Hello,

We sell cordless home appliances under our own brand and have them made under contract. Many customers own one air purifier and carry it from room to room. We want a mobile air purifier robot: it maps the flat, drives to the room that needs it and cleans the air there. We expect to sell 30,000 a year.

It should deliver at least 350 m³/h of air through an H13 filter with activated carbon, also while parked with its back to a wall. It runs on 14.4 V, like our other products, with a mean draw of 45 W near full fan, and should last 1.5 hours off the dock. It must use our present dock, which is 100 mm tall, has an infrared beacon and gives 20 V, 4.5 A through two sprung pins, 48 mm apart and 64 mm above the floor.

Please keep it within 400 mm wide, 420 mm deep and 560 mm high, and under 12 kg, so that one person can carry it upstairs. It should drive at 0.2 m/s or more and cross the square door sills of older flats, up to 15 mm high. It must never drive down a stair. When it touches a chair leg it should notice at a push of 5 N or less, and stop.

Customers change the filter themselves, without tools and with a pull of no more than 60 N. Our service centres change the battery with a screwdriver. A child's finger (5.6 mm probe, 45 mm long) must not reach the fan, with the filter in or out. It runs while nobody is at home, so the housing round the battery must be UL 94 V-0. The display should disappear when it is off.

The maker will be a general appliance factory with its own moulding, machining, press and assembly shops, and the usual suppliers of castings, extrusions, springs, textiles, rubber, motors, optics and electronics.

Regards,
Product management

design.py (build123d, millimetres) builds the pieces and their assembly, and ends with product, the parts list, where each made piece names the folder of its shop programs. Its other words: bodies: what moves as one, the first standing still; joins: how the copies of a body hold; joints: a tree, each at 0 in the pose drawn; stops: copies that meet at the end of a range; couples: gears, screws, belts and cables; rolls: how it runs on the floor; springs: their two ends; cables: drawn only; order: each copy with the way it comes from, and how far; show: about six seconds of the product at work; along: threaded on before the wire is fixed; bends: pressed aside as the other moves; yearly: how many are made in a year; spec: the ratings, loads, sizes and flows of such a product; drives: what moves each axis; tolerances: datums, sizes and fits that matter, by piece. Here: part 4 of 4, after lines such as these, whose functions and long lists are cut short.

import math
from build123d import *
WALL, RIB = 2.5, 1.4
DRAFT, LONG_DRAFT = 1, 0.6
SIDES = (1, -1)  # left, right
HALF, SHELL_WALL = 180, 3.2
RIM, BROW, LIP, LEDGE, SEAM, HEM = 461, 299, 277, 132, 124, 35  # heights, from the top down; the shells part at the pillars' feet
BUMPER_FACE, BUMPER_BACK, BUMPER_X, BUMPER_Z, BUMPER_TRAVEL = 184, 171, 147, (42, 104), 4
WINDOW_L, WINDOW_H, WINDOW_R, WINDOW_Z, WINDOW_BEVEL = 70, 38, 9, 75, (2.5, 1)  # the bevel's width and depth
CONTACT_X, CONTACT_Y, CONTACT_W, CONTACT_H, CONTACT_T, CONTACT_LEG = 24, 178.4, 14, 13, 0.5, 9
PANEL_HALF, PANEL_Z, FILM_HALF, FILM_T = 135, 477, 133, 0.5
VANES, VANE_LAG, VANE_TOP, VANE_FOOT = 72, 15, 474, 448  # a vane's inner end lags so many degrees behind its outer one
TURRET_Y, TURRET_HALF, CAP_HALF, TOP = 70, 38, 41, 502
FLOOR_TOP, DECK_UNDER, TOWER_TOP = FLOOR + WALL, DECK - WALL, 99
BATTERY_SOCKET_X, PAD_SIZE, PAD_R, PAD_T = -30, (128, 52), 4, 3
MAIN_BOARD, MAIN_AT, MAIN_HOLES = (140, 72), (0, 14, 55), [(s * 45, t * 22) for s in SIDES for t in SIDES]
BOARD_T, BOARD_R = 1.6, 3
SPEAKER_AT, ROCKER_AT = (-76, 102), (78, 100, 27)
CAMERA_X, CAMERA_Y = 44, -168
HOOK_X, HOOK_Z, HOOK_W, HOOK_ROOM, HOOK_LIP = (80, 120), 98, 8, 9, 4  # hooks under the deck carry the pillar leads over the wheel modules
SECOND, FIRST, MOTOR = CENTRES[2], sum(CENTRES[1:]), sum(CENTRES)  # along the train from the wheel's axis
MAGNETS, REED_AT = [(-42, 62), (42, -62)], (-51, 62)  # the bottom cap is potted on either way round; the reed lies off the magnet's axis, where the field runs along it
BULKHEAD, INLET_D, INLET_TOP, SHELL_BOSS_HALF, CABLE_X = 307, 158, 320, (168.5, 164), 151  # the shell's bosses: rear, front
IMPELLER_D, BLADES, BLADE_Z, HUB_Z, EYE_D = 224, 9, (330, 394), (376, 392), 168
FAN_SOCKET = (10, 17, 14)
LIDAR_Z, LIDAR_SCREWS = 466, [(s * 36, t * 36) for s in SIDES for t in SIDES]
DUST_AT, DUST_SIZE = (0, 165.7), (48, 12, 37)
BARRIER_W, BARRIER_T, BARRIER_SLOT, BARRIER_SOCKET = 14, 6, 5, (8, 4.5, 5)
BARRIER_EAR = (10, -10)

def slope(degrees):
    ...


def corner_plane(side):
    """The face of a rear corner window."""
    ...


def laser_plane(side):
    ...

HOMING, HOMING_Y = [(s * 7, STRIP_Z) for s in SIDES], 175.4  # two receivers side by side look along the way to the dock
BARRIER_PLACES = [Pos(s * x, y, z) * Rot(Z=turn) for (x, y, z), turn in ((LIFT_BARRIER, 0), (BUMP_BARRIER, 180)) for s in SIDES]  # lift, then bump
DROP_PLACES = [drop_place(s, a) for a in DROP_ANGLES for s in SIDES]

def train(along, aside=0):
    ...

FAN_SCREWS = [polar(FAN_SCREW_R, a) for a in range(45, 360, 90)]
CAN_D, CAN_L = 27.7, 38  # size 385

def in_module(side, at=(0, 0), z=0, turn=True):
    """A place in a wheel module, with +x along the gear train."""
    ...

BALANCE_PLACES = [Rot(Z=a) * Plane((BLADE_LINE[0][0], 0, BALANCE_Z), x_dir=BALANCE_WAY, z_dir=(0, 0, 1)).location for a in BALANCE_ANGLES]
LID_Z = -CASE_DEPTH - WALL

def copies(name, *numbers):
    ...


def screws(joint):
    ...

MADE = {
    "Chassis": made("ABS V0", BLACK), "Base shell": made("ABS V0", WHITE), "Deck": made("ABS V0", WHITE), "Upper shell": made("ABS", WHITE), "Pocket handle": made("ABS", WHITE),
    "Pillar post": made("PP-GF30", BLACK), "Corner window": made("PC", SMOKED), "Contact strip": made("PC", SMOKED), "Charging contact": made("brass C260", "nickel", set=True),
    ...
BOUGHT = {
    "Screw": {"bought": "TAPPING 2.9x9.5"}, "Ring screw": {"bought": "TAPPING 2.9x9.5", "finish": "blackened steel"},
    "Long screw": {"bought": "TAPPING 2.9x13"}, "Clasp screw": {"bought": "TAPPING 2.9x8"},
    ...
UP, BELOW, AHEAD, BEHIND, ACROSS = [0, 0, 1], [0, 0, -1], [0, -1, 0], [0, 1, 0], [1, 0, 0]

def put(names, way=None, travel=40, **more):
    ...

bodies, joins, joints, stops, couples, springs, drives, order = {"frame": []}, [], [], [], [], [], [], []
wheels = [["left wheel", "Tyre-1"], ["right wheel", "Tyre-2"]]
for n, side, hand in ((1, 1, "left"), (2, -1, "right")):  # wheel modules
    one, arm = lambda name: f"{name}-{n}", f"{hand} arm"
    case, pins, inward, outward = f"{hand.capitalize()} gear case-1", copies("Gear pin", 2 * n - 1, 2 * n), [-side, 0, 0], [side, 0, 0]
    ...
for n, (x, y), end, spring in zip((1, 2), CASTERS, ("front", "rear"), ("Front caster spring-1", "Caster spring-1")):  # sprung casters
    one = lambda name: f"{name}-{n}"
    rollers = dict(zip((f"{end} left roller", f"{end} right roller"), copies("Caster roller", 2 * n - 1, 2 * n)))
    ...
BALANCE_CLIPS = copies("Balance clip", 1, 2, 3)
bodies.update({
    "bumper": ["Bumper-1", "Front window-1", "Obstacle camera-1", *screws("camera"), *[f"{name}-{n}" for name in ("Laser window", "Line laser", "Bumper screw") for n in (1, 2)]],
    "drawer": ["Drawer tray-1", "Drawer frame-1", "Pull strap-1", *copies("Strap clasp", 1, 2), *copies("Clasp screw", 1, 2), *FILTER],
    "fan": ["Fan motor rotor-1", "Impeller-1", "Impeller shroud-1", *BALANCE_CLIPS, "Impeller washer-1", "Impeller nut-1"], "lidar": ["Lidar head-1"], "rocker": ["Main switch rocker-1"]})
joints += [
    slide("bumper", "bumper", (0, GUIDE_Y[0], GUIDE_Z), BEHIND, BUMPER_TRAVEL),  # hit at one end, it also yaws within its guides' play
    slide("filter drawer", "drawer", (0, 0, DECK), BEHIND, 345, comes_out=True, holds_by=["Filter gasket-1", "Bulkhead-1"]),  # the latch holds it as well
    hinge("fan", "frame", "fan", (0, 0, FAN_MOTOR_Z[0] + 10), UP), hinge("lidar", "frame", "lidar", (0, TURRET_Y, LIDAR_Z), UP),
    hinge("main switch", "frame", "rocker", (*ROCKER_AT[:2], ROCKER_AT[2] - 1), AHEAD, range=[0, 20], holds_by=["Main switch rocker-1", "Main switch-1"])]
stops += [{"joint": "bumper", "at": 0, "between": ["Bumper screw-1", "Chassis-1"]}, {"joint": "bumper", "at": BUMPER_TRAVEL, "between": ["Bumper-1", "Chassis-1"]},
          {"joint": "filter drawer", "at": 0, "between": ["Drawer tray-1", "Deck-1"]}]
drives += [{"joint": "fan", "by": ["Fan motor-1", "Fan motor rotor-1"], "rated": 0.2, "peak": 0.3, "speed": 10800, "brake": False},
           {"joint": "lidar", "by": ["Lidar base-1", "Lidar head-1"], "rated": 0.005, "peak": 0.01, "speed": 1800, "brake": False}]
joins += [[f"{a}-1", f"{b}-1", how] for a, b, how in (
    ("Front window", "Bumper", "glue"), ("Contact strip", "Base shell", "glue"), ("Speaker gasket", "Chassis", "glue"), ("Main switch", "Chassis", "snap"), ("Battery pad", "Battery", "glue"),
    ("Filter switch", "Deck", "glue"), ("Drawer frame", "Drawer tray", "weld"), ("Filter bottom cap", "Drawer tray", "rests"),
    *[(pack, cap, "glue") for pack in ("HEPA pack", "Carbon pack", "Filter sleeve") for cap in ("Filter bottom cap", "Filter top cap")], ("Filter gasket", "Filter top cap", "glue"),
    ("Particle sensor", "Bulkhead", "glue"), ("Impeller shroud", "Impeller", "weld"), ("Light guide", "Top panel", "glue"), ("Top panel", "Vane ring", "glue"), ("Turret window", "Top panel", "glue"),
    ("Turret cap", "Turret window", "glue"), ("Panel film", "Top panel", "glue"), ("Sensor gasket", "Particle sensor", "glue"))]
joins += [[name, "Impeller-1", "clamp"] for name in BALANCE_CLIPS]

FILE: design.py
# The three pillar leads have a plug at each end. They are laid in the posts' open channels, and through the bulkhead's holes, as the posts go in; deck, duct and guide
# have notches open to their rims, so no plug has to pass them. Under the deck they are laid into its hooks. The lower plugs and the filter switch's go into the main board while the body hangs 120 over the base, on their loops.
# The body then comes down with the wheels hanging: the springs are squeezed by only 3, and its own weight seats it. The upper plugs go in last, before the lid.
order += [
    {"group": "contact strip", "steps": [put("Contact strip-1"), put(copies("Charging contact", 1, 2), BEHIND, 15), put(copies("Dock receiver", 3, 4), AHEAD, 15)]},
    {"group": "particle sensor", "steps": [put("Particle sensor-1"), put("Sensor gasket-1", BEHIND, 10)]},
    {"group": "base shell", "steps": [
        put("Base shell-1"),
        *[step for n, s in zip((1, 2), SIDES) for step in (put(f"Corner window-{n}", corner_plane(s).z_dir, 15), put(f"Dock receiver-{n}", -corner_plane(s).z_dir, 15))]]},
    {"group": "bumper", "steps": [
        put("Bumper-1"), put("Front window-1", BEHIND, 20), put("Obstacle camera-1", BEHIND, 20), put(screws("camera"), BEHIND, 15),
        *[step for n, s in zip((1, 2), SIDES) for step in (put(f"Laser window-{n}", laser_plane(s).z_dir, 40), put(f"Line laser-{n}", -laser_plane(s).z_dir, 15))],
        put(copies("Bumper spring", 1, 2), BEHIND)]},
    {"group": "body", "steps": [
        put("Upper shell-1"), put("Bulkhead-1", UP, 170), put(screws("shell"), UP, 20), put(copies("Pillar post", 1, 2), BELOW, 200), put(screws("post head"), UP, 20),
        *[put(f"Pocket handle-{n}", [-s, 0, slope(LONG_DRAFT)], 20) for n, s in zip((1, 2), SIDES)], put(screws("handle"), UP, 20), put("@particle sensor", UP, 160)]},
    {"group": "deck", "steps": [
        put("Deck-1"), put("Drawer latch-1", BELOW, 20), put(screws("latch"), BELOW, 15), put("Filter switch-1", BELOW, 15), put("@body", UP, 25), put(screws("post foot"), BELOW, 20),
        put(copies("Suspension spring", 1, 2), BELOW, 50)]},
    {"group": "impeller", "steps": [
        put("Impeller-1"), put("Impeller shroud-1", BELOW, 20),
        *[put(name, path=[list(place.x_axis.direction * -10), [0, 0, -80]]) for name, place in zip(BALANCE_CLIPS, BALANCE_PLACES)]]},  # on the balancing machine
    {"group": "fan unit", "steps": [
        put("Outlet guide-1"), *[put(f"Motor grommet-{n}", path=[[-x, -y, 0], [0, 0, 10]]) for n, (x, y) in enumerate(FAN_SCREWS, 1)],
        put(copies("Grommet sleeve", 1, 2, 3, 4), UP, 10), put(["Fan motor-1", "Fan motor rotor-1"], BELOW, 45),
        put(copies("Fan motor washer", 1, 2, 3, 4), UP, 10), put(copies("Fan lock washer", 1, 2, 3, 4), UP, 10),
        put(copies("Fan motor screw", 1, 2, 3, 4), UP, 20), put("@impeller", BELOW), put("Impeller washer-1", BELOW, 70), put("Impeller nut-1", BELOW, 70)]},
    {"group": "lid", "steps": [put("Top panel-1"), put("Light guide-1", BELOW, 10), put("Panel film-1", UP, 10), put("Turret window-1", BELOW, 35), put("Turret cap-1", UP, 10), put("Vane ring-1", BELOW, 15)]},
    {"group": "battery", "steps": [put("Battery-1"), put("Battery pad-1", UP, 10)]},
    {"group": "filter", "steps": [
        put("Filter bottom cap-1"), put(copies("Filter magnet", 1, 2), UP, 15), put("Carbon pack-1", UP, 20), put("HEPA pack-1", UP, 175), put("Filter top cap-1", UP, 20), put("Filter sleeve-1", BELOW, 180),
        put("Filter gasket-1", UP, 10)]},
    {"group": "drawer", "steps": [
        put("Drawer tray-1"), put("Drawer frame-1", BEHIND, 120), put("Pull strap-1", BEHIND, 10), put(copies("Strap clasp", 1, 2), BEHIND, 15), put(copies("Clasp screw", 1, 2), AHEAD, 15), put("@filter", UP, 210)]},
    put("Chassis-1"), put(copies("Drop sensor", *range(1, 7)), UP), put(screws("drop"), UP, 15),
    put(copies("Light barrier", 1, 2, 3, 4), UP), put(screws("barrier"), UP, 15),
    put([f"Speaker {part}-1" for part in ("basket", "cone", "gasket", "terminals")], UP), put(["Main switch-1", "Main switch rocker-1"], BELOW, 30),
    put("@front caster", BELOW, 85), put("Stem clip-1", BEHIND, 15), put("@rear caster", BELOW, 85), put("Stem clip-2", BEHIND, 15),
    put("@base shell", UP, 90), put(screws("hem"), BELOW, 15), put("@bumper", AHEAD, 80), put(copies("Bumper screw", 1, 2), BEHIND, 330),
    put(copies("Rod clamp", 5, 6), UP, 15), put(screws("bumper guide"), UP, 15), put("@contact strip", BEHIND, 20),
    put("@left module", UP, 110), put("@right module", UP, 110), put(copies("Rod clamp", 1, 2, 3, 4), UP, 15), put(screws("clamp"), UP, 15),
    put(copies("Wheel arch", 1, 2), UP, 90), put(screws("arch"), UP, 15),
    put("Main board-1", path=[[0, 0, 5], [0, 8, 0], [0, 0, 70]]), put(screws("main board"), UP, 15),
    put("@deck", UP, 120), put(screws("tower"), BELOW, 95), put("Fan duct-1", UP, 160), put(screws("duct"), UP, 15),
    put("@fan unit", UP, 150), put(screws("guide"), UP, 70),
    put(["Lidar base-1", "Lidar head-1"], UP), put(screws("lidar"), UP, 20), put("Display board-1", UP, 20), put(screws("display"), UP, 15), put("Light mask-1", UP, 15),
    put("@lid", UP, 55), put(copies("Ring screw", 1, 2, 3, 4), UP), put("@battery", BELOW, 30), put("Battery door-1", BELOW, 10), put(screws("door"), BELOW, 15), put("@drawer", BEHIND, 360)]

# Sockets on the main board: reference, x, y and angle on the board. Only a left and a right socket take the same plug, and these are wired alike.
MAIN_PLUGS = {
    "battery": ("J1", 60, 29, 0), "main switch": ("J2", 23, 29, 0), "charge": ("J3", 8, 30, 0), "fan": ("J4", 63, 9, 90), "left wheel": ("J5", 64, -11, 90), "right wheel": ("J6", -64, -11, 270),
    "left sensors": ("J7", 25, -31, 0), "right sensors": ("J8", -25, -31, 0), "rear sensors": ("J9", -15, 31, 0), "camera": ("J10", 0, -31, 0), "speaker": ("J11", -35, 31, 0),
    "display": ("J12", -64, 13, 90), "particle": ("J13", -55, 9, 90), "filter": ("J14", -56, 31, 0)}
DISPLAY_PLUGS = {"main": ("J1", -36, 35.5), "lidar": ("J2", 36, 35.5)}


def lead(d, finish, points, last="frame", first="frame", start=None, end=None):
    """A cable through points; only its last point lies on the body last."""
    points = [Vector(p) for p in points]
    ways = [((p - a).normalized() + (b - p).normalized()).normalized() for a, p, b in zip(points, points[1:], points[2:])]
    ways = [Vector(start or points[1] - points[0]), *ways, Vector(end or points[-1] - points[-2])]
    owners = [first] * (len(points) - 1) + [last]
    return {"d": d, "finish": f"{finish} rubber", "through": [[body, [round(v, 1) for v in p], [round(v, 2) for v in w.normalized()]] for body, p, w in zip(owners, points, ways)]}


def from_board(plug, d, finish, points, last="frame", end=None, aside=0):
    """A lead from a socket of the main board; one branch of a harness starts so far aside."""
    x, y = MAIN_AT[0] + MAIN_PLUGS[plug][1] + aside, MAIN_AT[1] + MAIN_PLUGS[plug][2]
    return lead(d, finish, [(x, y, MAIN_AT[2] + BOARD_T), (x, y, MAIN_AT[2] + 10), *points], last, end=end)


def twin(cable, spread=1, way=ACROSS):
    """The two wires of a lead, side by side; they end so far to each side of its end."""
    last, d = len(cable["through"]) - 1, cable["d"]
    shift = lambda k: [spread * v for v in way] if k == last else (0.55 * d, 0, 0.55 * d) if k else (d, 0, 0)
    return [{**cable, "through": [[body, [round(v + s * by, 1) for v, by in zip(at, shift(k))], on] for k, (body, at, on) in enumerate(cable["through"])]} for s in SIDES]


def up_pillar(side, y):
    return [(side * x, y, z) for x, z in ((169.5, 112), (169.5, 128), (169.5, 268), (168, 287), (159.5, 298.5), (152.5, 308), (CABLE_X, 320))]


def service_loop(side, inset, y):
    """Slack over the main board, which lets the body be lifted far enough to pull the plugs; then the run through the deck's hooks."""
    z = HOOK_Z + 2
    loop = [(60 - inset, 37, 86), (46 - inset / 2, 57 - inset, 94), (23 + inset / 2, 56 - inset, 98), (9 + inset, 32, z), (20 + inset, 7 + inset, z), (48, y, z)]
    return [(side * u, v, w) for u, v, w in [*loop, *[(x, y, z) for x in (70, *HOOK_X, 140, 157)]]]


def into_hub(side, y):
    return [(side * x, y, z) for x, z in ((CABLE_X, 335), (152.5, 352), (163, 372), (172.5, 392), (173, 410), (173, 428), (167.5, 441), (153, 445.3), (138, 445.3), (122, 445.3))]


def into_drop_sensor(n):
    return [(DROP_PLACES[n] * Pos(x, 0, HEM + z)).position for x, z in ((-4, 22), (-2, 12))]


def into_barrier(n):
    return [(BARRIER_PLACES[n] * Pos(0, BARRIER_EAR[1], BARRIER_T + BARRIER_SOCKET[2] + z)).position for z in (6, 0)]


def wheel_lead(side):
    socket_at = (in_module(side, train(MOTOR + 11), LID_Z - CAN_L - 8)).position
    return [(side * 56, 8, 85), (side * 36, 4, 94), (side * 20, -14, 95), (side * 23, -36, 96), socket_at]


# Supply: the pack gives 14.4 V, 7 A at most, through a 10 A fuse. The dock gives 20 V, 4.5 A to the two contacts (J3). On the dock a diode feeds the whole robot, and a MOSFET parts the pack from it;
#   the charger then fills the pack alone, at 1.6 A, and stops when it is full. The main switch (J2) lies behind both, so the pack also charges with the robot off.
#   A converter makes 5 V, 2 A for the speaker and, through a load switch that sheds them when the pack is low, for lidar, display, camera and particle sensor; a regulator makes 3.3 V, 0.3 A for the controller and sensors.
# Wheel motors, limited to 1.3 A each (1.8 N m at the wheel; a sill of 15 asks 1.5, and the tread's lugs hook its edge): one DRV8871 bridge each; motor and Hall encoder share a six-core lead (J5, J6).
#   There are no brakes: the bridges ramp the motors up and down with 0.5 m/s2, or down with 1.5 on a stop signal, and short them at rest. The robot takes sills at 150 mm/s or more, and backs only at 100 mm/s, to dock or to leave an obstacle.
# Fan motor, 3.2 A: its own driver; supply, speed command and speed signal (J4) run up the left pillar to the socket on its top.
# Display board with radio (J12) and particle sensor (J13): up the right pillar. The lidar plugs into the display board, which passes its lines on.
# One harness a side (J7, J8) for lift barrier, bump barrier, front and side drop sensor; one at the rear (J9) for two drop sensors and four dock receivers; filter switch (J14).
#   These are controller inputs that stop wheels or fan. The barriers share the drop sensors' 3.3 V wires; each pulls its input low while it sees its beam, so a loose plug stops the robot as a vane does. There is no stop button.
#   The controller passes over a lift signal shorter than 0.2 s, such as a bounce off a sill gives.
# Obstacle camera (J10), which feeds both line lasers; speaker (J11).
# Each lead to a board ends in a keyed plug. Plugs and the battery's thermistor wire aren't drawn, and a bundle of wires is drawn as one or two cables
HANDS = list(zip((0, 1), ("left", "right"), SIDES))
cables = [
    *twin(from_board("battery", 2, "red", [(58, 53, 77), (54, 65, 72), (52, 61, 58), (50, 54.5, 47), (45, 54, 34), (31, 54, 29), (BATTERY_SOCKET_X, 53, 29)]), 2.1, UP),
    *twin(from_board("main switch", 2, "red", [(36, 54, 78), (66, 80, 74), (80, 99, 60), (81.5, 100, 47)], end=BELOW), 3.5),
    *[from_board("charge", 2, finish, [(8 + s * 3, 56, 80), (s * 18 + 4, 100, 96), (s * CONTACT_X, 145, 82), (s * CONTACT_X, 160, 71), (s * CONTACT_X, 170, 70)], aside=s * 2.5) for s, finish in zip(SIDES, ("red", "black"))],
    *[from_board(f"{hand} wheel", 3.6, "grey", wheel_lead(s), f"{hand} arm", [s, 0, 0]) for _, hand, s in HANDS],
    *[from_board(f"{hand} sensors", 2.4, "yellow", [(s * 34, -28, 74), (s * 42, -60, 68), (s * 74, -88, 64), (s * 102, -100, 67), *into_barrier(n)], end=BELOW, aside=s * 8) for n, hand, s in HANDS],
    *[from_board(f"{hand} sensors", 2.4, "yellow", [(s * 23, -28, 75), (s * 30, -66, 73), (s * 58, -102, 72), (s * 83, -124, 71), *into_barrier(2 + n)], end=BELOW, aside=-s * 2) for n, hand, s in HANDS],
    *[from_board(f"{hand} sensors", 2.4, "white", [(s * 18, -27, 77), (s * 22, -70, 80), (s * 30, -112, 79), (s * 32, -144, 70), *into_drop_sensor(n)], end=BELOW, aside=-s * 7) for n, hand, s in HANDS],
    *[from_board(f"{hand} sensors", 2.4, "white", [(s * 29, -27, 77), (s * 36, -66, 76), (s * 80, -94, 72), (s * 130, -98, 72), (s * 148, -74, 68), *into_drop_sensor(2 + n)], end=BELOW, aside=s * 3) for n, hand, s in HANDS],
    *[from_board("rear sensors", 2.4, "white", [(s * 7 - 13, 56, 76), (s * 24, 84, 80), (s * 30, 118, 79), (s * 32, 144, 70), *into_drop_sensor(4 + n)], end=BELOW, aside=s * 6) for n, _, s in HANDS],
    *[from_board("rear sensors", 2.4, "white", [(s * 3 - 14, 56, 82), (s * 15, 90, 89), (s * 18, 120, 88), (s * 11, 144, 70), (x, 157, z), (x, HOMING_Y - 11, z)], aside=s * 2) for s, (x, z) in zip(SIDES, HOMING)],
    *[from_board("rear sensors", 2.4, "white", [(s * 14 - 13, 53, 84), (s * 44, 66, 90), (s * 84, 94, 82), *[corner_plane(s).from_local_coords((0, 0, z)) for z in (-28, -WALL - 11)]], aside=s * 10) for s in SIDES],
    *twin(from_board("camera", 2, "grey", [(3, -26, 82), (16, -56, 92), (26, -100, 96), (20, -134, 88), (6, -148, 77), (0, CAMERA_Y + 7, WINDOW_Z)], "bumper", AHEAD), 2),
    *[wire for s in SIDES for wire in twin(lead(
        1, "black", [(s * 30, CAMERA_Y + WALL, 82), (s * 36, -154, 84), (s * 70, -134, 86), (s * 100, -122, 82), (s * 111, -128, 79), laser_plane(s).from_local_coords((0, 0, -14))], "bumper", "bumper", BEHIND))],
    *twin(from_board("speaker", 1.2, "black", [(-40, 54, 73), (-60, 76, 62), (-74, 90, 42), (SPEAKER_AT[0], SPEAKER_AT[1] - 10, FLOOR_TOP + 4)], end=BELOW), 2),
    *twin(from_board("filter", 1.2, "yellow", [(-60, 56, 72), (-72, 90, 72), (-92, 118, 72), (-72, 134, 76), (-60, 114, 80), (-63, 80, 85), (REED_AT[0], REED_AT[1] + 2, 96), (*REED_AT, DECK_UNDER - 6)], end=UP)),  # with a service loop
    from_board("fan", 4, "black", [*service_loop(1, 0, 0), *up_pillar(1, 0), *into_hub(1, 0), (80, 0, 446), (40, 0, 447), (FAN_SOCKET[0] / 2, 0, 447)]),
    from_board("display", 4, "grey", [*service_loop(-1, 0, -2), *up_pillar(-1, -3.5), *into_hub(-1, -3.5), (-80, -3, 449), (-48, -4, 461), (-36, -21, 468), (-36, -36, 467.5)], end=AHEAD),
    from_board("particle", 3, "white", [*service_loop(-1, 4.5, 2), *up_pillar(-1, 4), (-150, 16, 333), (-146, 60, 330), (-126, 104, 330), (-98, 133, 330), (-60, 156, 330), (-DUST_SIZE[0] / 2, DUST_AT[1], 330)], end=ACROSS),
    lead(3, "white", [(36, -36, 467.5), (36, -22, 468), (16, 2, 464), (0, 18, 460), (0, TURRET_Y - 39, LIDAR_Z - 6)], start=BEHIND, end=BEHIND),
]

product = {
    "name": "Mobile air purifier robot",
    "yearly": 30000,
    "pieces": {**{name: {"folder": name.lower().replace(" ", "_"), **entry} for name, entry in MADE.items()}, **BOUGHT},
    "bodies": bodies, "joins": joins, "joints": joints, "stops": stops, "couples": couples, "springs": springs, "drives": drives, "cables": cables, "order": order,
    "bends": [["Drawer latch-1", "Drawer tray-1"]],
    "rolls": {"along": AHEAD, "wheels": wheels},
    "show": [
        {"light": True, "seconds": 0.4},
        {"move": {"roll": 400, "fan": 1440, "lidar": 1080}, "seconds": 2.2, "steady": True},
        {"move": {"bumper": BUMPER_TRAVEL}, "seconds": 0.3},
        {"move": {"bumper": 0, "roll": 250, "fan": 2520, "lidar": 1800}, "seconds": 1.2, "steady": True},
        {"move": {"filter drawer": 200}, "seconds": 1},
        {"move": {"filter drawer": 0}, "seconds": 1}],
    "tolerances": {"Impeller": {"features": [{"at": [0, 0, HUB_Z[1] - 4], "size": "H7"}]}},
    "spec": {
        "grams": 10000,
        "size": [2 * HALF, None, TOP], "volts": 14.4, "watts": 45, "run_hours": 1.5,  # the mean draw near full fan
        "flows": [{"of": "air", "in": [0, 0, 250], "out": [PANEL_HALF + 20, 0, VANE_TOP + 2], "bore": 8}]},
}
